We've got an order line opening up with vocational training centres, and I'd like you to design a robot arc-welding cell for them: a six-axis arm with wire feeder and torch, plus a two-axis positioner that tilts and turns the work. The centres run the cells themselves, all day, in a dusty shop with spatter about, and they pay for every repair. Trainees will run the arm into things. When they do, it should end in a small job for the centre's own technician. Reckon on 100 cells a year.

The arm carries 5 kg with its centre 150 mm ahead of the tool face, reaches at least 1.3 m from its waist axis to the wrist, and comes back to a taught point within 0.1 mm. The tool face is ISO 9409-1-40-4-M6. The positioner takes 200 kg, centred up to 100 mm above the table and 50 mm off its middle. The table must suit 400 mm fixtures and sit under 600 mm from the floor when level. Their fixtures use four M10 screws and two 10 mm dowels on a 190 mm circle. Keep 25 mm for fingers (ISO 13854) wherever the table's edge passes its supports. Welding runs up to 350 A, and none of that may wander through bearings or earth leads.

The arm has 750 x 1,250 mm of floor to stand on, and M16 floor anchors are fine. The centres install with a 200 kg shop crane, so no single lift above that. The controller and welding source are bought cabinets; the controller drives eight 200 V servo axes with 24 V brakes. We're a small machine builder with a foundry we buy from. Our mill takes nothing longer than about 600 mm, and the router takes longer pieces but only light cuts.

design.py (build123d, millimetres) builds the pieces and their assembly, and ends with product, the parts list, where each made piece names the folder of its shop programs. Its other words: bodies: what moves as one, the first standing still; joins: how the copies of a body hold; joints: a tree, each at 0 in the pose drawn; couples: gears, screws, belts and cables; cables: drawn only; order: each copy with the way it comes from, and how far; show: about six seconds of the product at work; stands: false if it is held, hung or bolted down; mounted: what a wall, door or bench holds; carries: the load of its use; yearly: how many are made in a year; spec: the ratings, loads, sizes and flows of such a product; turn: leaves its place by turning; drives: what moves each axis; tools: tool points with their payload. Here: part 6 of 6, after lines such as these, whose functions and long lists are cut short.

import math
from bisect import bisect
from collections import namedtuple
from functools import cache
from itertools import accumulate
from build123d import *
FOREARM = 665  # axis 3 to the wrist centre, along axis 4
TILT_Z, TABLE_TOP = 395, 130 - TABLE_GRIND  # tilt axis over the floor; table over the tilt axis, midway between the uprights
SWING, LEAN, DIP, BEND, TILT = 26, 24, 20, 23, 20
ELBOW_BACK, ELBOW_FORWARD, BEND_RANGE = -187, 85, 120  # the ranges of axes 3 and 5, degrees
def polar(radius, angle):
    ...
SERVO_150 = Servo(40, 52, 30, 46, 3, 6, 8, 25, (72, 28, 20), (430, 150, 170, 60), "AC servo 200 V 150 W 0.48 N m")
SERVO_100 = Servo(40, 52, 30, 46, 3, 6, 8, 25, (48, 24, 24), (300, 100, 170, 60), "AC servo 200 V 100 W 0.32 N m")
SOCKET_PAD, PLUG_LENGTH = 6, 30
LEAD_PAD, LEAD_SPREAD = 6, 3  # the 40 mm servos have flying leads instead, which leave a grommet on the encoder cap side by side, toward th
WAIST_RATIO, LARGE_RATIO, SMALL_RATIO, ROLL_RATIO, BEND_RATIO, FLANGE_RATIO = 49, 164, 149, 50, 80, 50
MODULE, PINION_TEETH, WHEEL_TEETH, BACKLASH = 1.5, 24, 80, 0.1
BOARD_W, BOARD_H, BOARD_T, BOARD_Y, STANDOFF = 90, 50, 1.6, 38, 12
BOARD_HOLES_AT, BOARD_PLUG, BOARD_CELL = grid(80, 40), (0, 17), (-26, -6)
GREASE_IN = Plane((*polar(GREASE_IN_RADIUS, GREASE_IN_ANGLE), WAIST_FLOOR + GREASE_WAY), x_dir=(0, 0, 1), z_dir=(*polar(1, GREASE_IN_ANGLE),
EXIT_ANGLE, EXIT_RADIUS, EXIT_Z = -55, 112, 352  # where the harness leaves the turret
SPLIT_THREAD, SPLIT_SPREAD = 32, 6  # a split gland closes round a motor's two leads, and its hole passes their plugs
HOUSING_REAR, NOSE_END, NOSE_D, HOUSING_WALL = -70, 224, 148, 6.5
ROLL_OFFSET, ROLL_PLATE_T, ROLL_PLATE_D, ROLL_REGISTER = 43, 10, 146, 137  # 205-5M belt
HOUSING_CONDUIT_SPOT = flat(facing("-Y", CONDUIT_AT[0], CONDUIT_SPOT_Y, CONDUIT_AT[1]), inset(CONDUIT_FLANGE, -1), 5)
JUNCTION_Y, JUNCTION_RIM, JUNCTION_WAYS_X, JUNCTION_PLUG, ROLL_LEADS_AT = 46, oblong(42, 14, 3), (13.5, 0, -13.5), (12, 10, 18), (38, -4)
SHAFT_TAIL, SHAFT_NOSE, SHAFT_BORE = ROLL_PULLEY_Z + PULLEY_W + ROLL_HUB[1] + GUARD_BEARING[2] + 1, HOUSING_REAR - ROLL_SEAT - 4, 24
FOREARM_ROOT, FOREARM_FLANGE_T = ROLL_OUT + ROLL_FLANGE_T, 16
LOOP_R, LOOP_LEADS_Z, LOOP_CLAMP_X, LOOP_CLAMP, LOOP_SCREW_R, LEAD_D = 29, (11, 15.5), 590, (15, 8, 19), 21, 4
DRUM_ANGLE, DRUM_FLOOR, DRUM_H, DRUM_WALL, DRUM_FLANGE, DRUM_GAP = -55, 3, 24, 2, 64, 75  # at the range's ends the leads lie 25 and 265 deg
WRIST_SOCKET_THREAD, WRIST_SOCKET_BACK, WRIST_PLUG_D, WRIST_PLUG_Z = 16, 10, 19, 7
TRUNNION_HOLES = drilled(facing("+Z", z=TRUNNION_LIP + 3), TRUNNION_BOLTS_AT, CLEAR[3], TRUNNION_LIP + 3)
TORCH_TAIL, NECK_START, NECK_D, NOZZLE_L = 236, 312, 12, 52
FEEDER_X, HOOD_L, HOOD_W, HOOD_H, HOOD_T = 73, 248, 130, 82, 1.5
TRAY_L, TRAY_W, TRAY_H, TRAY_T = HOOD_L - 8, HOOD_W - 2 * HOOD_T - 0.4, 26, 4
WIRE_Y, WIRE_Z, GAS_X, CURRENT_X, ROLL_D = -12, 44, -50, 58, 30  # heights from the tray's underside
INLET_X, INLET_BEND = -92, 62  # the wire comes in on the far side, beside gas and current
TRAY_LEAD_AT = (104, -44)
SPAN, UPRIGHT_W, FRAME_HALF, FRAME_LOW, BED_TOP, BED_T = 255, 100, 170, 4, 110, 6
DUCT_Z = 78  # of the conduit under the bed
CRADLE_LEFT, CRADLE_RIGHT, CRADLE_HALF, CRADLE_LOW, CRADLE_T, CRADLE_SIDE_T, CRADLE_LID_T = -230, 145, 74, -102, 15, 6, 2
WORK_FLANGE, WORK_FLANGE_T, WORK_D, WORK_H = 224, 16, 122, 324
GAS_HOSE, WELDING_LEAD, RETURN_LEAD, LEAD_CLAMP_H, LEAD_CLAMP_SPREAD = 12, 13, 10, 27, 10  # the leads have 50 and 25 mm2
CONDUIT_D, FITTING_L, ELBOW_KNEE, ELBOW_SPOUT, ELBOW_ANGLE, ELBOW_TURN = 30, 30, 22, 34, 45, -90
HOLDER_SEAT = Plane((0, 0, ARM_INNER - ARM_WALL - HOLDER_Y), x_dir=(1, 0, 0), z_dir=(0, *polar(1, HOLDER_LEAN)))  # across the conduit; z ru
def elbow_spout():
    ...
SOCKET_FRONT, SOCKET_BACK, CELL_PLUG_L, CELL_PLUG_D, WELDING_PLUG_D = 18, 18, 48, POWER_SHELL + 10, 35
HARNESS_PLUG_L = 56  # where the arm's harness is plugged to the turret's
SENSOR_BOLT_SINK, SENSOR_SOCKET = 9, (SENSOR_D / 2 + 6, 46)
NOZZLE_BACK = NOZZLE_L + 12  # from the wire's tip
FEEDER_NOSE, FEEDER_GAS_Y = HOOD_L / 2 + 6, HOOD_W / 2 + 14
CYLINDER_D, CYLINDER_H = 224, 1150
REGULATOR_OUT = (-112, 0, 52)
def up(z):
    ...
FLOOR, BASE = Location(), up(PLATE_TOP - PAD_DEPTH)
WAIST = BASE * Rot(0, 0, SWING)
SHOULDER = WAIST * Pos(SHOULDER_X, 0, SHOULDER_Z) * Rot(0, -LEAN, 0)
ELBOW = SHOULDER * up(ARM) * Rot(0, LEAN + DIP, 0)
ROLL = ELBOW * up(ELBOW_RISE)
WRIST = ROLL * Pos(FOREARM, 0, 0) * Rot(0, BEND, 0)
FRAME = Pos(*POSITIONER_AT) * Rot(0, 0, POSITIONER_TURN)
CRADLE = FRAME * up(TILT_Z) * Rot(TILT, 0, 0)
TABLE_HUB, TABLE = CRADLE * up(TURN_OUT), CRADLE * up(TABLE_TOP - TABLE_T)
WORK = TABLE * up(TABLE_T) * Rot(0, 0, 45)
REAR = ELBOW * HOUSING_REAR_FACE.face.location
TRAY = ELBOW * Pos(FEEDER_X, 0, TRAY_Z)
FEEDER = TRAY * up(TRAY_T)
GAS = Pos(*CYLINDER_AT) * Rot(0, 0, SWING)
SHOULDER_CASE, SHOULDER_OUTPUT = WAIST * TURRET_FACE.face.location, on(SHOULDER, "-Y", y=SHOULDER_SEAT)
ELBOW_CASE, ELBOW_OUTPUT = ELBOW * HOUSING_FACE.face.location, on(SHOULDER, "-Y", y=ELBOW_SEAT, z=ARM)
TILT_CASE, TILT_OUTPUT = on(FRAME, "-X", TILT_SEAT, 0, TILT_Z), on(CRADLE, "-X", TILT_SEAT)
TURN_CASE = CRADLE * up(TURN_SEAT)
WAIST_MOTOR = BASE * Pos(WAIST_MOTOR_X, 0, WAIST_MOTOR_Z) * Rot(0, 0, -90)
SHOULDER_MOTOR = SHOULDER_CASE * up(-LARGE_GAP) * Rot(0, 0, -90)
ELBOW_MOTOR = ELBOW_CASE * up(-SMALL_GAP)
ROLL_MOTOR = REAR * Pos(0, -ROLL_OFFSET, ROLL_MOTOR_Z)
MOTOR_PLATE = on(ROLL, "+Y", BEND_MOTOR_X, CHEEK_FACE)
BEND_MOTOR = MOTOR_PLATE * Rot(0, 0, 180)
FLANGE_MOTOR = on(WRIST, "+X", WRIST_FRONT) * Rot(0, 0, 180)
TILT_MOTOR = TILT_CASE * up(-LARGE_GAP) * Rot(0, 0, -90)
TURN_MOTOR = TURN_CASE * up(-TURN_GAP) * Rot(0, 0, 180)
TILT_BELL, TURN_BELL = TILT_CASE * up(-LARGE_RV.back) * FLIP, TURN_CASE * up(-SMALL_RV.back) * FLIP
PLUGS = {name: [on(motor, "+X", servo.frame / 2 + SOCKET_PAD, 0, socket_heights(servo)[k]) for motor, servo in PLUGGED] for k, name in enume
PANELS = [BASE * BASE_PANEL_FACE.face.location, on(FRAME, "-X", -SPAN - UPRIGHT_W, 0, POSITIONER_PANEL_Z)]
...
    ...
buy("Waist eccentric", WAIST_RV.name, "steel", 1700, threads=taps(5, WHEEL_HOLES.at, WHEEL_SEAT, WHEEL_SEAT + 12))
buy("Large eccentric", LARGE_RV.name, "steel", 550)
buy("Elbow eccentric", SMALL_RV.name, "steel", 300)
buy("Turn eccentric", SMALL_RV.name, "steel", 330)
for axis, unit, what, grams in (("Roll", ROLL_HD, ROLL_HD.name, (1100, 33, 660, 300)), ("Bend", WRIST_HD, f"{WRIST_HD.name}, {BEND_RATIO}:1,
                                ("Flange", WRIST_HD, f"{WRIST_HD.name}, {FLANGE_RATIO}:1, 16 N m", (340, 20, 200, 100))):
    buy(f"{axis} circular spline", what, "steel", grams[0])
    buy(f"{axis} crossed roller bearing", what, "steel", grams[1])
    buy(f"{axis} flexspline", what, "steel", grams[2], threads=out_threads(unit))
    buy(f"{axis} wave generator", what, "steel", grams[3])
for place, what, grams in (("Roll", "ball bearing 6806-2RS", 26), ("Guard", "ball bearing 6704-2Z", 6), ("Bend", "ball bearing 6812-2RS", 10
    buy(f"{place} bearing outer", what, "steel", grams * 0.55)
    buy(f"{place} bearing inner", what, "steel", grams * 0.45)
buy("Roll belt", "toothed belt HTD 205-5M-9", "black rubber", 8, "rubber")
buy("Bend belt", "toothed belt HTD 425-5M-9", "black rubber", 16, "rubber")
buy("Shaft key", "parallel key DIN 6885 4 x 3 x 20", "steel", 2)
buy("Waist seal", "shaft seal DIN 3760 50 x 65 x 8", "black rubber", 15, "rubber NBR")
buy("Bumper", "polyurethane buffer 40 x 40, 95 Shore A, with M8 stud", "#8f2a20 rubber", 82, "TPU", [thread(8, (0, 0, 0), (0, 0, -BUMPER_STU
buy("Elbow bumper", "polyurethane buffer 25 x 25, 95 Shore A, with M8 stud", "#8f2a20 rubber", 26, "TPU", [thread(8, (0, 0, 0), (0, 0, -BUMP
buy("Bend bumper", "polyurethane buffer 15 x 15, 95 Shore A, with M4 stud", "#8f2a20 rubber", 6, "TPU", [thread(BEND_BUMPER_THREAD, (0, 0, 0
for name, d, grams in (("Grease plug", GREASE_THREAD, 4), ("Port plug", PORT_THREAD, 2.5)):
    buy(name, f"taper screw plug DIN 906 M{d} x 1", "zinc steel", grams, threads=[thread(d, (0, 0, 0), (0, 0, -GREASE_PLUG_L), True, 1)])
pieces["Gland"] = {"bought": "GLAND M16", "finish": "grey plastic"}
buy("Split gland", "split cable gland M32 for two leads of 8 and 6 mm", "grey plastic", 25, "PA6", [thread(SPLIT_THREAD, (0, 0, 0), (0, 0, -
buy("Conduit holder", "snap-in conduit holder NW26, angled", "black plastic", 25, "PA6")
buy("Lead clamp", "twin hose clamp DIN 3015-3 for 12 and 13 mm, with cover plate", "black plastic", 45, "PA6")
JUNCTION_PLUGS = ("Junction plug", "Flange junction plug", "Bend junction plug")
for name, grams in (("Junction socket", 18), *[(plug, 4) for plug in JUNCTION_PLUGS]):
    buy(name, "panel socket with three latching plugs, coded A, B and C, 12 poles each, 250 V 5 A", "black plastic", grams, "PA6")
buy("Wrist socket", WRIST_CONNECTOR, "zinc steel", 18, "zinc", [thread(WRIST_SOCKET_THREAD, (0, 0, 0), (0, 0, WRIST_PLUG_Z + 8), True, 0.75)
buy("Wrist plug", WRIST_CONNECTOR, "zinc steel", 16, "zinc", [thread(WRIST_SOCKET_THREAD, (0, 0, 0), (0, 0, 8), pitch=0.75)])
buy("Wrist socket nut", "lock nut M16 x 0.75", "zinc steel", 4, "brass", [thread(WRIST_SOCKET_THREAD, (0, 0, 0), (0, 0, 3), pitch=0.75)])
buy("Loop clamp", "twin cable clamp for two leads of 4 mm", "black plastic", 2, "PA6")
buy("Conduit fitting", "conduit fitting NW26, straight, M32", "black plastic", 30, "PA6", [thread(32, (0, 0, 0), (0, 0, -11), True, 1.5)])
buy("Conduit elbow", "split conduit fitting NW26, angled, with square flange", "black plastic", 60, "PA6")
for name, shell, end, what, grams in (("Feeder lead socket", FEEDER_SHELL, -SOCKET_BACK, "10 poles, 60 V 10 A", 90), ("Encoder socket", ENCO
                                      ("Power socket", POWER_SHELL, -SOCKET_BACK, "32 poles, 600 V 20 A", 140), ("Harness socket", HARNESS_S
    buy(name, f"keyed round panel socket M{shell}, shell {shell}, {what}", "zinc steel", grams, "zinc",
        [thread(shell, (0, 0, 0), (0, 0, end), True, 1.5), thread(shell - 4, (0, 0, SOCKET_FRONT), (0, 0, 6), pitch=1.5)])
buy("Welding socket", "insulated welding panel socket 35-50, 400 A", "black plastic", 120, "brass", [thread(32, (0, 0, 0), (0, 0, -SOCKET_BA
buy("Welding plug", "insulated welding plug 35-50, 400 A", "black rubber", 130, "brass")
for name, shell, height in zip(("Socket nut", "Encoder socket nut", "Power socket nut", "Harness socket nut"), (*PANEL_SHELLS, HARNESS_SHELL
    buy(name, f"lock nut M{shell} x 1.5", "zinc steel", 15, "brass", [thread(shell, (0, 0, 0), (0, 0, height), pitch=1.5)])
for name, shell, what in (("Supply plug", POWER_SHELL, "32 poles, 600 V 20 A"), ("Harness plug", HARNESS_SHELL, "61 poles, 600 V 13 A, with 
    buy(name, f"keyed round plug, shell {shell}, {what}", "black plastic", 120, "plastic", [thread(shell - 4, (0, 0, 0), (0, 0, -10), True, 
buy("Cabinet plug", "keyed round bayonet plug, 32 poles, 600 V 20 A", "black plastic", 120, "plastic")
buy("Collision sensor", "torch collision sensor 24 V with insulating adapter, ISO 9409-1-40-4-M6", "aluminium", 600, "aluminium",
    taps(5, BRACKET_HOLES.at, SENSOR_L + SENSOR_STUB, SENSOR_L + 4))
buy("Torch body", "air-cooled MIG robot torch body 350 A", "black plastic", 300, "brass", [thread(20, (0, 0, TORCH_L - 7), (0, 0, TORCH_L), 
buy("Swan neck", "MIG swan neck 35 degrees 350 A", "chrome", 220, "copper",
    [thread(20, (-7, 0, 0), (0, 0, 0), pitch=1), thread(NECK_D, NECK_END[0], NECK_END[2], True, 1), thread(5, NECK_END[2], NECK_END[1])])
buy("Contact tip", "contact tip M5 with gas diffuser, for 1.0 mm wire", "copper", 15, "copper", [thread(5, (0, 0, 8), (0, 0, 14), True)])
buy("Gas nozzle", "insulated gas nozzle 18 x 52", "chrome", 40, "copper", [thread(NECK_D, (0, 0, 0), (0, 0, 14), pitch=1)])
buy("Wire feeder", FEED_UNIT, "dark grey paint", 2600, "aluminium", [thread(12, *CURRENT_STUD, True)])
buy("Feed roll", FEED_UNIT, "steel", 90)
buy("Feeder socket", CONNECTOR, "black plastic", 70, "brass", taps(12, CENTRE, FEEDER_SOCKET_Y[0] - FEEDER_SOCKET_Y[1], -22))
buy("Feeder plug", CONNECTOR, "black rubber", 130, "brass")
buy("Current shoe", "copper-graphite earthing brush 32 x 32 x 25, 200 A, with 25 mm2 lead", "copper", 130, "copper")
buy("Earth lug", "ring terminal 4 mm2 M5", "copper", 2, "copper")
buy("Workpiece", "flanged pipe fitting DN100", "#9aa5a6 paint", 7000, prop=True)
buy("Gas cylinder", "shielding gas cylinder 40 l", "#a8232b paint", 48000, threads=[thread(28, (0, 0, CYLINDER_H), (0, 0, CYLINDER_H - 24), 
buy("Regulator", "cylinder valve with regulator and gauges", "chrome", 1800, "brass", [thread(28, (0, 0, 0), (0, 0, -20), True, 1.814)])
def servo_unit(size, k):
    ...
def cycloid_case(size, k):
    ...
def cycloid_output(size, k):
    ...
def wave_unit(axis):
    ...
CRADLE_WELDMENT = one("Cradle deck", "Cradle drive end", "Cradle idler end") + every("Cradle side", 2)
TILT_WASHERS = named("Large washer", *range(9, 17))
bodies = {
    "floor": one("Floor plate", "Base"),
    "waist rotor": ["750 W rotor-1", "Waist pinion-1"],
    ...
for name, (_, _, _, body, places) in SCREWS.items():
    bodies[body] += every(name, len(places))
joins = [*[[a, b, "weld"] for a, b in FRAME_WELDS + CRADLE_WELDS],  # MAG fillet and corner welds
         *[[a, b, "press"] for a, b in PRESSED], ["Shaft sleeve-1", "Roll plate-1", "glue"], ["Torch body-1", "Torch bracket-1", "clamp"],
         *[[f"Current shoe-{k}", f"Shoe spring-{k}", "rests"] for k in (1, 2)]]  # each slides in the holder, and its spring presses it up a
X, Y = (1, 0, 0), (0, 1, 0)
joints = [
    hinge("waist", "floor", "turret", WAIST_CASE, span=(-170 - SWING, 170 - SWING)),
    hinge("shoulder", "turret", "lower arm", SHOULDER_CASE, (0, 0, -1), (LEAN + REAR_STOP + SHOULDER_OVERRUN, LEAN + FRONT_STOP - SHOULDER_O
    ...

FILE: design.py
couples = [
    *[{"follows": follower, "drive": joint, "ratio": -ratio, "between": between, "unit": True} for follower, joint, ratio, between in (
        ("waist input", "waist", WAIST_RATIO, ["Waist eccentric-1", "Waist carrier-1"]), ("shoulder rotor", "shoulder", LARGE_RATIO, ["Large eccentric-1", "Large carrier-1"]),
        ("elbow rotor", "elbow", SMALL_RATIO, ["Elbow eccentric-1", "Small carrier-1"]), ("roll input", "roll", ROLL_RATIO, ["Roll wave generator-1", "Roll flexspline-1"]),
        ("bend input", "bend", BEND_RATIO, ["Bend wave generator-1", "Bend flexspline-1"]), ("flange rotor", "flange", FLANGE_RATIO, ["Flange wave generator-1", "Flange flexspline-1"]),
        ("tilt rotor", "tilt", LARGE_RATIO, ["Large eccentric-2", "Large carrier-2"]), ("turn rotor", "turn", SMALL_RATIO, ["Turn eccentric-1", "Small carrier-2"]))],
    {"follows": "waist rotor", "drive": "waist input", "ratio": -WHEEL_TEETH / PINION_TEETH, "between": ["Waist pinion-1", "Waist wheel-1"]},
    {"follows": "roll rotor", "drive": "roll input", "between": ["Motor pulley-1", "Roll pulley-1"], "belt": "Roll belt-1"},
    {"follows": "bend rotor", "drive": "bend input", "between": ["Motor pulley-2", "Bend pulley-1"], "belt": "Bend belt-1"},
]
# Rated torque: the motor's, times the ratio, at 80 % efficiency. Peak: three times that, or the reducer's limit.
drives = [{"joint": joint, "by": [f"{size} stator-{k}", f"{size} rotor-{k}"], "rated": rated, "peak": peak, "speed": speed, "brake": True} for joint, size, k, rated, peak, speed in (
    ("waist", "750 W", 1, 312, 930, 148), ("shoulder", "1500 W", 1, 627, 1570, 130), ("elbow", "750 W", 2, 285, 720, 165), ("roll", "150 W", 1, 31, 90, 300),
    ("bend", "100 W", 1, 22, 43, 300), ("flange", "100 W", 2, 12.8, 34, 400), ("tilt", "1500 W", 2, 627, 1570, 70), ("turn", "400 W", 1, 151, 450, 70))]
drives.append({"joint": "wire feed", "by": one("Wire feeder", "Feed roll"), "rated": 2, "peak": 5, "speed": 1200})  # 130 N on the wire, up to 19 m a minute


def stations(legs):
    """Each leg is a body, a frame and points in that frame."""
    return [(body, Vector(point(frame, *at))) for body, frame, *places in legs for at in places]


def cable(d, finish, through):
    return {"d": d, "finish": finish, "through": [[body, [round(v, 2) for v in at], [round(v, 4) for v in heading.normalized()]] for body, at, heading in through]}


def cornered(d, *legs):
    """A way that runs straight from corner to corner, and round each corner at four diameters."""
    stops = stations(legs)
    through = [(*stops[0], stops[1][1] - stops[0][1])]
    for k in range(1, len(stops) - 1):
        (_, before), (body, corner), (_, after) = stops[k - 1:k + 2]
        come, go = (corner - before).normalized(), (after - corner).normalized()
        reach = 4 * d * math.tan(math.radians(come.get_angle(go)) / 2)
        for at, heading in ((corner - come * reach, come), (corner + go * reach, go)):
            if (at - through[-1][1]).dot(come) > d / 2 and (at - stops[-1][1]).length > d / 2:
                through.append((body, at, heading))
    return [*through, (*stops[-1], stops[-1][1] - stops[-2][1])]


def laid(d, *legs, finish="black rubber"):
    return cable(d, finish, cornered(d, *legs))


def clockwise(body, frame, radius, start, end):
    """A way round the frame's origin, from one angle down to the other."""
    count = math.ceil((start - end) / 45)
    angles = [start + (end - start) * k / count for k in range(count + 1)]
    return [(body, Vector(point(frame, *polar(radius, angle))), Vector(way(frame, *polar(1, angle - 90), 0))) for angle in angles]


def curve(first, last, *legs):
    """A smooth curve through the points; first and last are the headings at its ends."""
    stops = stations(legs)
    steps = [b - a for (_, a), (_, b) in zip(stops, stops[1:])]
    headings = [Vector(first), *(a / a.length ** 2 + b / b.length ** 2 for a, b in zip(steps, steps[1:])), Vector(last)]
    return [(*stop, heading) for stop, heading in zip(stops, headings)]


def hung(d, *spans, finish="black rubber"):
    """A cable that hangs in one curve from each place where it is held to the next."""
    return cable(d, finish, [stop for span in spans for stop in span])


def from_socket(k, dx=0, dy=0, run=0):
    return "floor", SOCKETS[k - 1], (dx, dy, -SOCKET_BACK), *([(dx, dy, -SOCKET_BACK - run)] if run else [])


def into_plug(name, k, body, run):
    return body, PLUGS[f"{name} plug"][k - 1], (0, 0, PLUG_LENGTH + run), (0, 0, PLUG_LENGTH)


def into_servo(body, motor, servo, side, run):
    """One of the two flying leads of a 40 mm servo."""
    x, z = servo.frame / 2 + LEAD_PAD / 2, -sum(servo.lengths[:2])
    return body, motor, (x, side * LEAD_SPREAD, z + run), (x, side * LEAD_SPREAD, z)


def through_gland(k, body, side, inside, outside):
    return body, SPLIT_GLANDS[k - 1], (side * SPLIT_SPREAD, 0, -inside), (side * SPLIT_SPREAD, 0, outside)


def up_the_tube(angle, low, high):
    return ("floor", WAIST, (*polar(14, angle), low)), ("turret", WAIST, (*polar(14, angle), high))


def trunk(d, socket, angle, low, x, y):
    """From a socket of the base, through axis 1, to the harness socket."""
    return laid(d, from_socket(socket, run=90), *up_the_tube(angle, low, EXIT_Z + x), ("turret", HARNESS, (x, y, -50), (x, y, -SOCKET_BACK)))


def from_conduit(x, y, run):
    """From the conduit's end, round the knee of its fitting, into the elbow housing."""
    return [("elbow housing", CONDUIT_ELBOW, SPOUT - SPOUT_WAY * 8), ("elbow housing", ELBOW * HOUSING_CONDUIT_SPOT.face.location, (x, y, ELBOW_KNEE), (x, y, -9 - run))]


def to_junction(x):
    """From the conduit, over the roll shaft, to the back of the junction socket."""
    return laid(4, *from_conduit(0.35 * x - 2, 2 - 0.3 * x, 26), ("elbow housing", JUNCTION, (x + 30, -16, -130), (x, 0, -72), (x, 0, -12)))


def from_junction(way_, side, run):
    x, top = JUNCTION_WAYS_X[way_] + side * LEAD_SPREAD, 2 + JUNCTION_PLUG[2]
    return "elbow housing", JUNCTION, (x, 0, top), (x, 0, top + run)


def down_the_forearm(way_, side, y, z):
    """From a plug of the junction socket, forward through the guard tube of axis 4."""
    turn = SHAFT_TAIL + 22 + z
    return from_junction(way_, side, turn - ROLL_PLATE_T - 2 - JUNCTION_PLUG[2]), ("elbow housing", ROLL, (HOUSING_REAR - turn, y, z)), ("forearm", ROLL, (380, y, z))


def wrist_loop(side, height):
    """One lead of the flex cable: along the near cheek and back through its clamp, round the U and the drum, through the drum's clamp to the plug."""
    half, aside, low = LOOP_CLAMP[1] / 2, 7 + 2.5 * side, LEAD_D / 2 + 1
    wound = math.radians(BEND_RANGE - BEND) * LOOP_R  # what the drum has still to take up; the U then moves half as far forward
    level, lying = TRUNNION * TRUNNION_HOLES.face.location * Rot(0, 0, BEND) * up(DRUM_FLOOR + height), LOOP_CLAMPS[1] * up(height)
    return hung(LEAD_D, cornered(LEAD_D, *down_the_forearm(1, side, -2.5, 2.5 * side), ("forearm", SIDES[0], (460, aside, low), (LOOP_CLAMP_X + 22, aside, low)),
                                 ("forearm", LOOP_CLAMPS[0], (LOOP_R, 22, height), (LOOP_R, -half, height))),
                clockwise("forearm", level * Pos(LOOP_CLAMP_X - FOREARM - 2 * half - wound / 2, 0), LOOP_R, 270, 90),
                clockwise("wrist", lying, LOOP_R, 90 - DRUM_ANGLE + BEND, 8),
                clockwise("wrist", lying * Pos(LOOP_R / 2, -WRIST_PLUG_D / 2), LOOP_R / 2, 0, -180))


def through_idler(y, z, aside=0):
    """Up the idler upright, past the battery board and behind the bearing, into the hollow pin."""
    return [("floor", FRAME, (-SPAN - 42, 2 * y + aside, 220), (-SPAN - 84, y, 305), (-SPAN - 84, y, TILT_Z + z))]


def from_clamp(side, end):
    return "elbow housing", LEAD_CLAMP, (side * LEAD_CLAMP_SPREAD, -15 * end, LEAD_CLAMP_H / 2)


SPOUT, SPOUT_WAY = elbow_spout()
HANGING = [(-730, 265, 355), (-450, 105, 980), (-255, 50, 1240)]  # gas hose, welding lead and wire conduit, tied together
SLACK = [(-1250, 735, 14), (-1020, 830, 14), (-880, 1160, 14), (-620, 1240, 14), (-490, 980, 14), (-700, 700, 14), (-860, 520, 45)]  # on the floor, for the arm's whole reach
IN_HOLDERS = [("lower arm", holder * HOLDER_SEAT.location, (0, 0, 0)) for holder in HOLDERS]
INTO_ARM, OUT_OF_ARM = way(IN_HOLDERS[0][1], 0, 0, -1), way(IN_HOLDERS[1][1])
UPWARD, INWARD = way(ELBOW), way(FEEDER, 0, -1, 0)
TORCH_RUN = [("elbow housing", FEEDER, (FEEDER_NOSE, WIRE_Y, WIRE_Z - TRAY_T)), ("elbow housing", ELBOW, (345, 90, 236)), ("forearm", ELBOW, (480, 145, 90), (600, 118, -70)),
             ("wrist", ELBOW, (726, 82, -12)), ("tool", WRIST, (140, 42, 34))]
BLUE, EARTH = "#2b8fd0 rubber", "green and yellow plastic"

# Supply rails, each behind its own breaker or fuse in the cabinets, which are left out. Of the leads from the cabinets to the sockets,
# only the robot's power cable is drawn
#   servo power   200 V three-phase with an earth core, 20 A a pin, one channel of the controller for each motor    robot socket 3, positioner socket 6
#   brakes        24 V 4 A from the controller, one output for each brake, in the motor's power lead
#   encoders      5 V 1.5 A from the servo channels; 3.6 V 0.5 mA from a battery board when they are off    sockets 2 and 5
#   feeder        24 V 5 A from the welder's feed driver, and 24 V 0.3 A to the gas valve    socket 1
#   welding       14 to 32 V, 350 A from the welder: welding lead, feeder, torch cable, arc, table, two current shoes and their leads    socket 4
#   earth         to a screw on each panel and on the roll plate, and by the earth core of each power lead to its motor and link
# Table and workpiece are insulated from earth on purpose, so that no welding current strays through bearings or earth cores.
# The wire comes off a spool at the welder, through its conduit, the feed rolls and the torch cable's liner to the contact tip.
# Motor, peak current, servo channel and brake output, power and brake lead; encoder lead:
#   waist      750 W  12 A  channel 1  own leads from sockets 3 and 2
#   shoulder  1500 W  20 A  channel 2  own leads from sockets 3 and 2, through axis 1 and the hatch
#   elbow      750 W  12 A  channel 3  power and encoder trunks, conduit, then own leads through a split gland
#   roll       150 W   4 A  channel 4  trunks, conduit, junction socket, flying leads through the roll plate
#   bend       100 W   3 A  channel 5  trunks, conduit, junction socket, flying leads through the guard tube
#   flange     100 W   3 A  channel 6  trunks, conduit, junction socket, flex cable through the guard tube and round the drum, wrist socket
#   tilt      1500 W  20 A  channel 7  own leads from sockets 6 and 5, under the bed
#   turn       400 W   8 A  channel 8  own leads from sockets 6 and 5, through the idler pin
#   wire feed   60 W   5 A  feed driver  signal trunk, conduit, feeder lead
# The collision sensor's contact runs in the torch cable, feeder lead and signal trunk to the controller's safety input. That input
# and the stop buttons on cabinet, pendant and fence open the servo contactor and the brake outputs, and end the arc.
# The harness is three pieces, each made and tested on the bench: connector panel to harness socket, harness plug to junction socket, and the flex cable to the wrist.
# The arm's conduit stands in a loop at shoulder and elbow, long enough for the whole range of each.
# It is drawn solid: the three trunks run on inside it, and part into the leads at its upper end
cables = [
    laid(8, from_socket(3, 0, -8, 80), ("floor", BASE, (-30, -112, 121)), into_plug("Motor", 1, "floor", 36)),
    laid(6, from_socket(2, 0, -4, 50), ("floor", BASE, (-90, -100, 45)), into_plug("Encoder", 1, "floor", 28)),
    laid(8, from_socket(3, -6, 10, 60), *up_the_tube(60, 100, 322), through_gland(1, "turret", 1, 52, 70), into_plug("Motor", 2, "turret", 64)),
    laid(6, from_socket(2, -6, 4, 60), *up_the_tube(125, 120, 335), through_gland(1, "turret", -1, 52, 90), into_plug("Encoder", 2, "turret", 64)),
    trunk(11, 3, -60, 76, 0, -5), trunk(9, 2, -135, 112, 3, 5.5), trunk(6, 1, 0, 76, -5.5, 4),
    hung(CONDUIT_D, curve(way(HARNESS), INTO_ARM, ("turret", HARNESS, (0, 0, SOCKET_FRONT + HARNESS_PLUG_L)), ("turret", WAIST, (172, -224, 386), (196, -250, 478)), IN_HOLDERS[0]),
         curve(way(SHOULDER), way(SHOULDER), ("lower arm", SHOULDER, (0, -119, 192), (0, -119, 348))),
         curve(OUT_OF_ARM, way(CONDUIT_ELBOW, *-SPOUT_WAY), IN_HOLDERS[1], ("elbow housing", ELBOW, (100, -262, -53), (96, -248, 39)), ("elbow housing", CONDUIT_ELBOW, SPOUT - SPOUT_WAY * 8))),
    laid(8, *from_conduit(5, -2, 78), through_gland(2, "elbow housing", 1, 32, 56), ("elbow housing", ELBOW, (128, 133, 60)), into_plug("Motor", 3, "elbow housing", 52)),
    laid(6, *from_conduit(-2, -6, 78), through_gland(2, "elbow housing", -1, 32, 47), into_plug("Encoder", 3, "elbow housing", 26)),
    *[to_junction(x + side * LEAD_SPREAD) for x in JUNCTION_WAYS_X for side in (-1, 1)],
    *[laid(4, from_junction(0, side, 20), ("elbow housing", REAR, *[(ROLL_LEADS_AT[0] - 3, ROLL_LEADS_AT[1] - 2 + 2.5 * side, z) for z in (50, -24)]),
           into_servo("elbow housing", ROLL_MOTOR, SERVO_150, side, 24)) for side in (-1, 1)],
    *[laid(4, *down_the_forearm(2, side, 2.5, 2.5 * side), into_servo("forearm", BEND_MOTOR, SERVO_100, side, 18)) for side in (-1, 1)],
    *[wrist_loop(side, height) for side, height in zip((-1, 1), LOOP_LEADS_Z)],
    *[laid(4, ("wrist", TRUNNION * TRUNNION_HOLES.face.location, (2, side * LEAD_SPREAD, -WRIST_SOCKET_BACK)), into_servo("wrist", FLANGE_MOTOR, SERVO_100, -side, 16)) for side in (-1, 1)],
    laid(5, *from_conduit(0, 8, 22), ("elbow housing", GLANDS[0], (0, 0, -30), (0, 0, 42)), ("elbow housing", ELBOW, (165, -108, 180), (177, -96, 228)),
         ("elbow housing", TRAY, (*TRAY_LEAD_AT, -20), (*TRAY_LEAD_AT, 70), (80, 6, 70), (50, 6, 70))),
    *[laid(3, ("floor", earth, (0, 18, 2.5), (0, 32, 2.5), (0, 36, 40)), ("floor", SOCKETS[k], (11, 0, -SOCKET_BACK - 22), (11, 0, -SOCKET_BACK)), finish=EARTH) for earth, k in zip(EARTHS, (2, 5))],
    laid(3, *from_conduit(-8, 5, 30), ("elbow housing", ROLL_EARTH, (0, 35, -60), (0, 35, 2.5), (0, 18, 2.5)), finish=EARTH),

    *[laid(3, ("floor", board, (*BOARD_PLUG, BOARD_T), (*BOARD_PLUG, 52)), ("floor", SOCKETS[k], (6, 6, -SOCKET_BACK - 46), (6, 6, -SOCKET_BACK))) for board, k in zip(BOARDS, (1, 4))],

    hung(24, curve(way(FEEDER, 1, 0, 0), way(TORCH), *TORCH_RUN, ("tool", TORCH, (0, 0, 0)))),
    hung(4, curve(way(FEEDER, 1, 0, 0), way(SENSOR, 0, -1, 0), *TORCH_RUN, ("tool", SENSOR, (18, 56, SENSOR_SOCKET[1]), (0, *SENSOR_SOCKET)))),
    laid(1, ("tool", NOZZLE, (0, 0, NOZZLE_L - 1), (0, 0, NOZZLE_BACK)), finish="copper"),
    hung(GAS_HOSE, curve(way(GAS, -1, 0, 0), UPWARD, ("floor", GAS * up(CYLINDER_H), REGULATOR_OUT),
                         ("floor", FLOOR, (-1392, 407, 1085), (-1385, 410, 660), (-1488, 395, 330), (-1420, 560, 18), (-1510, 720, 165), (-1290, 930, 230), (-1030, 680, 80), (-865, 400, 14), HANGING[0]),
                         ("elbow housing", FLOOR, *HANGING[1:]), ("elbow housing", ELBOW, (-62, 104, 78)), from_clamp(-1, -1)),
         curve(UPWARD, INWARD, from_clamp(-1, 1), ("elbow housing", ELBOW, (-55, 150, 265), (-5, 165, 305)), ("elbow housing", FEEDER, (GAS_X, FEEDER_GAS_Y, WIRE_Z - TRAY_T))), finish=BLUE),
    hung(WELDING_LEAD, curve(way(FLOOR_PLUGS[1]), UPWARD, ("floor", FLOOR_PLUGS[1], (0, 0, CELL_PLUG_L)), ("floor", FLOOR, *SLACK), ("floor", Pos(-20, 25), HANGING[0]),
                             ("elbow housing", Pos(-20, 25), *HANGING[1:]), ("elbow housing", ELBOW, (-48, 124, 70)), from_clamp(1, -1)),
         curve(UPWARD, INWARD, from_clamp(1, 1), ("elbow housing", ELBOW, (2, 161, 275), (82, 180, 297)), ("elbow housing", FEEDER_SOCKET, (0, 0, CELL_PLUG_L)))),
    hung(8, curve(way(FLOOR_PLUGS[1]), INWARD, ("floor", FLOOR_PLUGS[1], (0, 24, CELL_PLUG_L)), ("floor", Pos(0, 12), *SLACK), ("floor", Pos(-24, 35), HANGING[0]),
                  ("elbow housing", Pos(-24, 35), *HANGING[1:]), ("elbow housing", ELBOW, (-90, 200, 190), (-35, 160, 280)), ("elbow housing", FEEDER, (INLET_X, FEEDER_GAS_Y, WIRE_Z - TRAY_T)))),
    hung(16, curve(way(SOCKETS[2]), way(FLOOR_PLUGS[0], 0, 0, -1), ("floor", SOCKETS[2], (0, 0, SOCKET_FRONT + CELL_PLUG_L)), ("floor", FLOOR, (-560, 70, 75), (-880, 275, 14)),
                   ("floor", FLOOR_PLUGS[0], (0, 0, CELL_PLUG_L)))),

    laid(CONDUIT_D, *[("floor", fitting, (0, 0, FITTING_L)) for fitting in DUCT_FITTINGS]),
    laid(8, from_socket(6, 0, -7, 15), ("floor", FRAME, (-SPAN - 28, -4, DUCT_Z), (SPAN + 54, -4, DUCT_Z), (SPAN + 54, -14, 252)), into_plug("Motor", 4, "floor", 57)),
    laid(6, from_socket(5, 0, -6, 14), ("floor", FRAME, (-SPAN - 36, 5, DUCT_Z), (SPAN + 62, 5, DUCT_Z), (SPAN + 62, 16, 244)), into_plug("Encoder", 4, "floor", 65)),
    laid(7, from_socket(6, 0, 7, 40), *through_idler(-7, -7), ("cradle", CRADLE, (-150, -7, -7)), into_plug("Motor", 5, "cradle", 30)),
    laid(5, from_socket(5, 0, 3, 30), *through_idler(7, -8), ("cradle", CRADLE, (-160, 7, -8)), into_plug("Encoder", 5, "cradle", 30)),
    *[laid(RETURN_LEAD, from_socket(4, -6 * side, 0, 44), *through_idler(6 * side, 5, 34), ("cradle", CRADLE, (CRADLE_LEFT + 20, 6 * side, 5)), ("cradle", shoe, (0, 0, -80), (0, 0, 0)))
      for shoe, side in zip(SHOES, (-1, 1))],
]


def put(names, frame=None, direction=(0, 0, 1), travel=60, **more):
    step = {"put": [names] if isinstance(names, str) else list(names), **more}
    return {**step, "from": way(frame, *direction), "travel": travel} if frame else step


def drive(name, first=1, last=None, over=2):
    """Screws go in along their own axis."""
    _, _, length, _, places = SCREWS[name]
    return put(named(name, *range(first, (last or len(places)) + 1)), places[first - 1], travel=length + over)


def carry(names, *moves):
    """A way in round corners: each move is a frame and a shift in it, from the piece's place outward."""
    return put(names, path=[[round(b - a, 3) for a, b in zip(point(frame), point(frame, *shift))] for frame, shift in moves])


def group(name, *steps):
    return {"group": name, "steps": list(steps)}


def plug_in(k):
    return [put(f"{name}-{k}", places[k - 1], travel=14) for name, places in PLUGS.items()]


def panel_group(k, first_socket):
    panel, four = PANELS[k - 1], range(4 * k - 3, 4 * k + 1)
    return group(f"panel {k}", put(f"Connector panel-{k}"), put(named("Standoff", *four), panel, travel=16), put([first_socket, f"Encoder socket-{k}", f"Power socket-{k}"], panel, travel=25),
                 put([f"{name}-{k}" for name in ("Socket nut", "Encoder socket nut", "Power socket nut")], panel, DOWN, 20), put(f"Battery board-{k}", panel, DOWN, 20),
                 drive("Board screw", four[0], four[-1]), put(f"Earth lug-{k}", panel, DOWN, 30), drive("Earth screw", k, k))


DOWN, BACK, NEAR = (0, 0, -1), (-1, 0, 0), (0, -1, 0)
ABOVE, ASIDE = (FRAME, (0, 0, 250)), (FRAME, (0, 350, 0))
order = [
    put(every("Foot", 4)), put(every("Levelling nut", 4), FLOOR, travel=70), put("Floor plate-1", FLOOR, travel=50), put(every("Foot cap", 4), FLOOR, travel=25),
    put(every("Base dowel", 2), FLOOR, travel=20),
    group("waist reducer", put(cycloid_case("Waist", 1) + cycloid_output("Waist", 1) + ["Waist eccentric-1"]), put("Carrier O-ring-1", BASE, travel=5), put("Case O-ring-1", BASE, DOWN, 15)),
    group("cable tube", put("Cable tube-1"), put("Tube O-ring-1", BASE, travel=125)),
    group("waist motor", put(servo_unit("750 W", 1)), put("Motor O-ring-1", WAIST_MOTOR, travel=40), put("Waist pinion-1", WAIST_MOTOR, travel=35), drive("Pinion set screw")),
    group("base", put("Base-1"), put("Waist stop pin-1", BASE, travel=45), drive("Stop pin screw"), put("Grease plug-1", BASE * GREASE_IN.location, travel=14)),
    group("pedestal", put("Turret-1"), put("Waist seal-1", BASE, DOWN), put("Waist dowel-1", BASE, DOWN), put("Grease plug-2", BASE, travel=20),
          *[put(f"Bumper-{k + 1}", place, travel=14) for k, place in enumerate(BUMPERS)],
          put("@waist reducer", BASE, DOWN), drive("Waist output screw"),
          put("Waist wheel-1", BASE, DOWN, 20), drive("Waist wheel screw"), put("@base", BASE, DOWN, 80), drive("Waist case screw"),
          put("@cable tube", BASE, DOWN, 320), drive("Tube screw"),
          put("@waist motor", BASE, DOWN, 240), drive("Waist motor screw"), *plug_in(1)),
    put("@pedestal", BASE, travel=40), *[carry(named("Base bolt", k, k + 1), (BASE, (0, 0, 55)), (BASE, (0, 120 * (k - 2), 0))) for k in (1, 3)],
    panel_group(1, "Feeder lead socket-1"), put("@panel 1", PANELS[0], travel=40), drive("Panel screw", 1, 4),
    put(cycloid_case("Large", 1) + cycloid_output("Large", 1) + ["Large eccentric-1"], SHOULDER_CASE, travel=70), drive("Shoulder case screw"), put(every("Port O-ring", 2), SHOULDER_CASE, travel=5),
    put(servo_unit("1500 W", 1), SHOULDER_MOTOR, DOWN, 130), drive("Shoulder motor screw"), *plug_in(2),
    # The harness socket hangs out of the turret on its trunks while it is fixed in its plate.
    group("harness plate", put("Harness plate-1"), put("Harness socket-1", HARNESS, DOWN, 22), put("Harness socket nut-1", HARNESS, travel=20)),
    put("@harness plate", HARNESS, travel=22), drive("Harness plate screw"), put("Pin window-1", PIN_WINDOW, travel=10), drive("Pin window screw"),
    put("Turret hatch-1", HATCH, travel=20), drive("Hatch screw"), put("Split gland-1", HATCH, travel=14),
    group("lower arm", put("Lower arm-1"), put(one("Large dowel", "Small dowel"), SHOULDER, Y), put(every("Conduit holder", 2), SHOULDER, NEAR, 75), drive("Holder screw", over=60),
          *[put(f"Elbow bumper-{k + 1}", place, travel=14) for k, place in enumerate(ELBOW_BUMPERS)], put(every("Port plug", 2), SHOULDER, NEAR, 50)),
    put("@lower arm", SHOULDER, NEAR), put(every("Large washer", 8), SHOULDER, NEAR), drive("Shoulder output screw"), put("Harness plug-1", HARNESS, travel=14),

    group("roll motor", put(servo_unit("150 W", 1)), put("Roll slide-1", REAR, travel=30), drive("Roll motor screw"), put("Motor pulley-1", REAR, travel=22), drive("Roll motor set screw")),
    group("roll drive", put("Roll plate-1"), put(one("Roll bearing outer", "Roll bearing inner"), REAR, DOWN, 15), put("Roll shaft-1", REAR, DOWN, 45),
          put("Shaft key-1", REAR, X, 10), put(one("Guard bearing outer", "Guard bearing inner"), REAR, travel=10), put("Shaft sleeve-1", REAR, DOWN, 280),
          put("@roll motor", REAR, DOWN, 35), put("Roll belt-1", in_place="wound"), put("Roll pulley-1", REAR, travel=30), drive("Roll pulley set screw"), drive("Roll slide screw")),
    group("roll flange", put("Roll flange-1"), put("Guard tube-1", ROLL, BACK, 35), put(one("Roll dowel", "Forearm dowel"), ROLL, X, 20)),
    group("elbow", put("Elbow housing-1"), put("Port plug-7", ELBOW, NEAR, 35),
          put(cycloid_case("Small", 1) + cycloid_output("Small", 1) + ["Elbow eccentric-1"], ELBOW_CASE), drive("Elbow case screw"), put(named("Port O-ring", 3, 4), ELBOW_CASE, travel=5),
          put(servo_unit("750 W", 2), ELBOW_MOTOR, DOWN, 90), drive("Elbow motor screw"), *plug_in(3),
          put(wave_unit("Roll"), ROLL, X), drive("Roll case screw"), put("@roll drive", REAR, travel=280), drive("Roll plate screw"),
          put("@roll flange", ROLL, X, 350), drive("Roll output screw"),
          put("Conduit elbow-1", ELBOW, NEAR, 16), drive("Conduit elbow screw"), put("Gland-1", ELBOW, NEAR, 12), put(["Split gland-2", "Lead clamp-1"], ELBOW, Y, 14), drive("Lead clamp screw"),
          put("Junction socket-1", REAR, travel=20), drive("Junction screw"), put("Earth lug-3", REAR, travel=20), drive("Roll earth screw")),
    put("@elbow", ELBOW, Y), put(every("Small washer", 8), SHOULDER, NEAR), drive("Elbow output screw"),
    put(one("Shoulder cover", "Elbow cover"), SHOULDER, NEAR, 40), drive("Hub cover screw"), drive("Grease port screw"),

    group("bend motor", put(servo_unit("100 W", 1)), put("Motor plate-1", MOTOR_PLATE, travel=30), drive("Bend motor screw"),
          put("Motor pulley-2", MOTOR_PLATE, travel=24), drive("Bend motor set screw")),
    group("flange motor", put(servo_unit("100 W", 2)), put("Wrist adapter-1", ADAPTER, travel=30), drive("Flange motor screw")),
    group("bend reducer", put(wave_unit("Bend")), put("Bend pulley-1", ROLL, Y, 16), drive("Bend pulley set screw")),
    group("wrist body", put("Wrist body-1"), put(one("Wrist dowel", "Adapter dowel"), ADAPTER, travel=10), put("Flexspline dowel-1", WRIST, Y, 12)),
    group("tool flange", put("Tool flange-1"), put(["Tool pin-1", "Flexspline dowel-2"], ADAPTER, travel=20)),
    # The bearing is pressed on the trunnion at the bench, by its inner ring; a sleeve on its outer ring then presses both into the forearm, until the trunnion meets the wrist body.
    group("trunnion", put("Wrist trunnion-1"), put(one("Bend bearing outer", "Bend bearing inner"), TRUNNION, DOWN, 22)),
    put("Forearm-1", ROLL, X, 30), drive("Forearm screw", over=FOREARM - FOREARM_ROOT + 40),
    *[put(f"Bend bumper-{k + 1}", place, travel=14) for k, place in enumerate(BEND_BUMPERS)], put("@wrist body", ROLL, X, 130),
    put("@bend reducer", ROLL, Y, 30), drive("Bend case screw"), drive("Bend output screw", over=90),
    put("@flange motor", ADAPTER, travel=110), put("@trunnion", ROLL, NEAR, 25), drive("Trunnion screw"),  # the motor's socket is drawn out through the trunnion's seat
    group("lead drum", put("Lead drum-1"), put("Wrist socket-1", DRUM, DOWN, 18), put("Wrist socket nut-1", DRUM, travel=24)), put("@lead drum", DRUM, travel=14), drive("Drum screw", over=DRUM_H),
    put("Wrist plug-1", DRUM, travel=20), put(every("Loop clamp", 2), DRUM, travel=24), drive("Drum clamp screw"), drive("Loop clamp screw"),
    put(wave_unit("Flange"), ADAPTER, travel=30), put("Nose cap-1", ADAPTER, travel=30), drive("Nose screw"), put("@tool flange", ADAPTER, travel=20), drive("Tool flange screw"),
    put("@bend motor", ROLL, Y, 105), put("Bend belt-1", in_place="wound"), drive("Motor plate screw"), put(one(*JUNCTION_PLUGS), REAR, travel=12),
    put("Side cover-1", SIDES[0], travel=35), drive("Side cover screw", 1, 6), put("Side cover-2", SIDES[1], travel=35), drive("Side cover screw", 7),
    put("Rear cover-1", REAR, travel=40), drive("Rear cover screw"),
    put("Feeder tray-1", TRAY, travel=20), drive("Tray screw"), put("Gland-2", TRAY, travel=12), put(one("Wire feeder", "Feed roll"), TRAY, travel=40),
    put(one("Feeder socket", "Feeder plug"), FEEDER_SOCKET, travel=45), drive("Feeder screw", over=HOOD_H + 20),
    put("Feeder hood-1", TRAY, travel=90), drive("Hood screw", 1, 2), drive("Hood screw", 3),
    put("Collision sensor-1", SENSOR, travel=12), drive("Sensor screw"), put("Torch bracket-1", SENSOR, travel=12), drive("Bracket screw"),
    put("Torch body-1", TORCH, DOWN, 40), drive("Torch clamp screw"),
    group("neck", put("Swan neck-1"), put("Contact tip-1", NOZZLE, travel=10), put("Gas nozzle-1", NOZZLE, travel=55)), put("@neck", TORCH, travel=10),

    group("idler upright", put("Idler cheek-1"), put("Upright band-1", FRAME, Y, 20), put("Upright band-2", FRAME, NEAR, 20), put("Round crown-1", FRAME, travel=20), put("Idler wall-1", FRAME, BACK, 20)),
    group("drive upright", put("Drive cheek-1"), put("Upright band-3", FRAME, Y, 20), put("Upright band-4", FRAME, NEAR, 20), put("Square crown-1", FRAME, travel=90),
          put("Drive wall-1", FRAME, X, 20), put("Cover bracket-1", FRAME, X, 20)),
    group("frame", put("Bed-1"), put("@idler upright", FRAME, BACK, 20), put("@drive upright", FRAME, X, 20), put(every("Gusset", 2), FRAME, travel=20),
          put(named("Frame pad", 1, 3), FRAME, Y, 20), put(named("Frame pad", 2, 4), FRAME, NEAR, 20)),
    group("cradle", put("Cradle deck-1"), put(CRADLE_WELDMENT[1:3], CRADLE, DOWN, 20), put("Cradle side-1", CRADLE, NEAR, 20), put("Cradle side-2", CRADLE, Y, 20)),
    group("tilt reducer", put(cycloid_case("Large", 2) + cycloid_output("Large", 2) + ["Large eccentric-2"]), put("Tilt bell-1", TILT_BELL, travel=40), drive("Tilt bell screw"),
          put(named("Port O-ring", 5, 6), TILT_CASE, travel=5)),
    group("turn drive", put(cycloid_case("Small", 2) + cycloid_output("Small", 2) + ["Turn eccentric-1"]), put("Turn bell-1", TURN_BELL, travel=25), drive("Turn bell screw"),
          put(servo_unit("400 W", 1), TURN_MOTOR, DOWN, 35), drive("Turn motor screw"), put(named("Port O-ring", 7, 8), TURN_CASE, travel=5)),
    group("idler", put("Idler housing-1"), put(one("Idler bearing outer", "Idler bearing inner"), IDLER, travel=26)),
    group("tilt hub", put("Tilt hub-1"), put("Large dowel-2", HUB, travel=14), put("Large dowel-3", HUB, DOWN, 14),
          *[put(f"Port plug-{k}", PORT_PLUGS[k - 1], travel=12) for k in (3, 4)]),
    group("table", put("Table-1"), put("Insulator-1", UNDER_HUB, travel=10), put("Table hub-1", UNDER_HUB, travel=10), put("Small dowel-2", UNDER_HUB, travel=14),
          *[put(every(name, 8), UNDER_HUB, travel=20) for name in ("Insulating bush", "Table washer", "Table spring washer")], drive("Table screw"),
          put(every("Work dowel", 2), TABLE, travel=16), put(named("Port plug", 5, 6), TABLE, travel=35)),
    panel_group(2, "Welding socket-1"),
    # The tilt axis is screwed up along its length, through the opening in the idler wall.
    group("positioner", put("@frame"), *[put(f"Conduit fitting-{k + 1}", place, travel=14) for k, place in enumerate(DUCT_FITTINGS)],
          put("@tilt reducer", TILT_CASE, travel=75), carry(every("Tilt case screw", 12), (FRAME, (-120, 0, 0)), ABOVE),
          put(servo_unit("1500 W", 2), TILT_MOTOR, DOWN, 110), drive("Tilt motor screw"), *plug_in(4),
          put("@tilt hub", HUB, DOWN, 15), *[carry(names, (FRAME, (-120, 0, 0)), ABOVE) for names in (TILT_WASHERS, every("Tilt output screw", 8))],
          carry("@cradle", (CRADLE, (-11, 0, 0)), (CRADLE, (0, 0, 230))), drive("Cradle screw", over=2 * SPAN),
          put("Idler pin-1", PIN, travel=140), drive("Pin screw", over=120), put("@idler", IDLER, travel=95), put("Idler retainer-1", IDLER, travel=65), drive("Idler screw", over=60),
          put("Shoe holder-1", CRADLE, travel=20), drive("Shoe holder screw", over=30), put(every("Shoe spring", 2), CRADLE, travel=45), put(every("Current shoe", 2), CRADLE, travel=25),
          put("@turn drive", CRADLE, travel=170), drive("Turn case screw"), *[carry(f"{name}-5", (CRADLE, (-14, 0, 0)), (CRADLE, (0, 0, -drop)), ASIDE) for name, drop in zip(PLUGS, (110, 60))],
          *[carry(names, (LID, (0, 0, 15)), ASIDE) for names in ("Cradle lid-1", every("Lid screw", 4))], put("Idler cover-1", IDLER, travel=10), drive("Idler cover screw"),
          put("@table", CRADLE, travel=50), drive("Table hub screw", over=20), put("Table cover-1", CRADLE, travel=10), drive("Table cover screw"),
          put("Workpiece-1", CRADLE, travel=15), drive("Work screw", over=WORK_H), put("Drive cover-1", FRAME, NEAR, 160), drive("Drive cover screw", 1, 2), drive("Drive cover screw", 3),
          put("@panel 2", PANELS[1], travel=40), drive("Panel screw", 5)),
    put("@positioner", FRAME, Y, 500),
    group("gas", put("Gas cylinder-1"), put("Regulator-1", GAS, travel=25)), put("@gas", GAS, travel=50),
    put("Supply plug-1", SOCKETS[2], travel=15), put(one("Cabinet plug", "Welding plug"), FLOOR, travel=30),
]

product = {
    "name": "Arc welding robot training cell",
    "yearly": 100,
    "pieces": pieces,
    "bodies": bodies,
    "joins": joins,
    "joints": joints,
    "couples": couples,
    "drives": drives,
    "tools": [{"on": "Tool flange-1", "at": point(SENSOR), "payload_kg": 5}, {"on": "Table-1", "at": point(WORK, z=100), "payload_kg": 200}],
    "carries": [{"on": ["Table-1"], "newtons": 2000}],
    "cables": cables,
    "order": order,
    "show": [
        {"move": {"shoulder": -12, "elbow": -10}, "seconds": 0.7},
        {"move": {"waist": -55, "shoulder": 30, "elbow": -35, "roll": 50, "bend": -45, "flange": 150, "tilt": -TILT, "turn": 180}, "seconds": 1.3},
        {"move": {"waist": 0, "shoulder": -12, "elbow": -10, "roll": 0, "bend": 0, "flange": 0, "tilt": 0, "turn": 0}, "seconds": 1.3},
        {"move": {"shoulder": 0, "elbow": 0}, "seconds": 0.7},
        {"move": {"turn": 360, "wire feed": 1440}, "seconds": 2.5, "steady": True},
    ],
    "stands": False,
    # Feet and pads sit on M16 anchors in the floor. The cylinder is strapped to the welder's cabinet, which is left out
    "mounted": every("Foot", 4) + every("Frame pad", 4) + ["Gas cylinder-1"],
    # Mass, estimated: arm 150 kg, plate and feet 142, feeder and torch 6, positioner 146, practice piece 7, gas cylinder 50.
    "spec": {"grams": 501000, "mates": [["Tool flange-1", "PCD 40"]],
             # From the regulator the gas comes by hose, feeder valve and torch cable; only its way through the torch is drawn hollow
             "flows": [{"of": "argon", "bar": 0.2, "in": point(TORCH, z=3), "out": point(NOZZLE, 4.3, 0, NOZZLE_L - 2), "bore": 1.5}]},
}
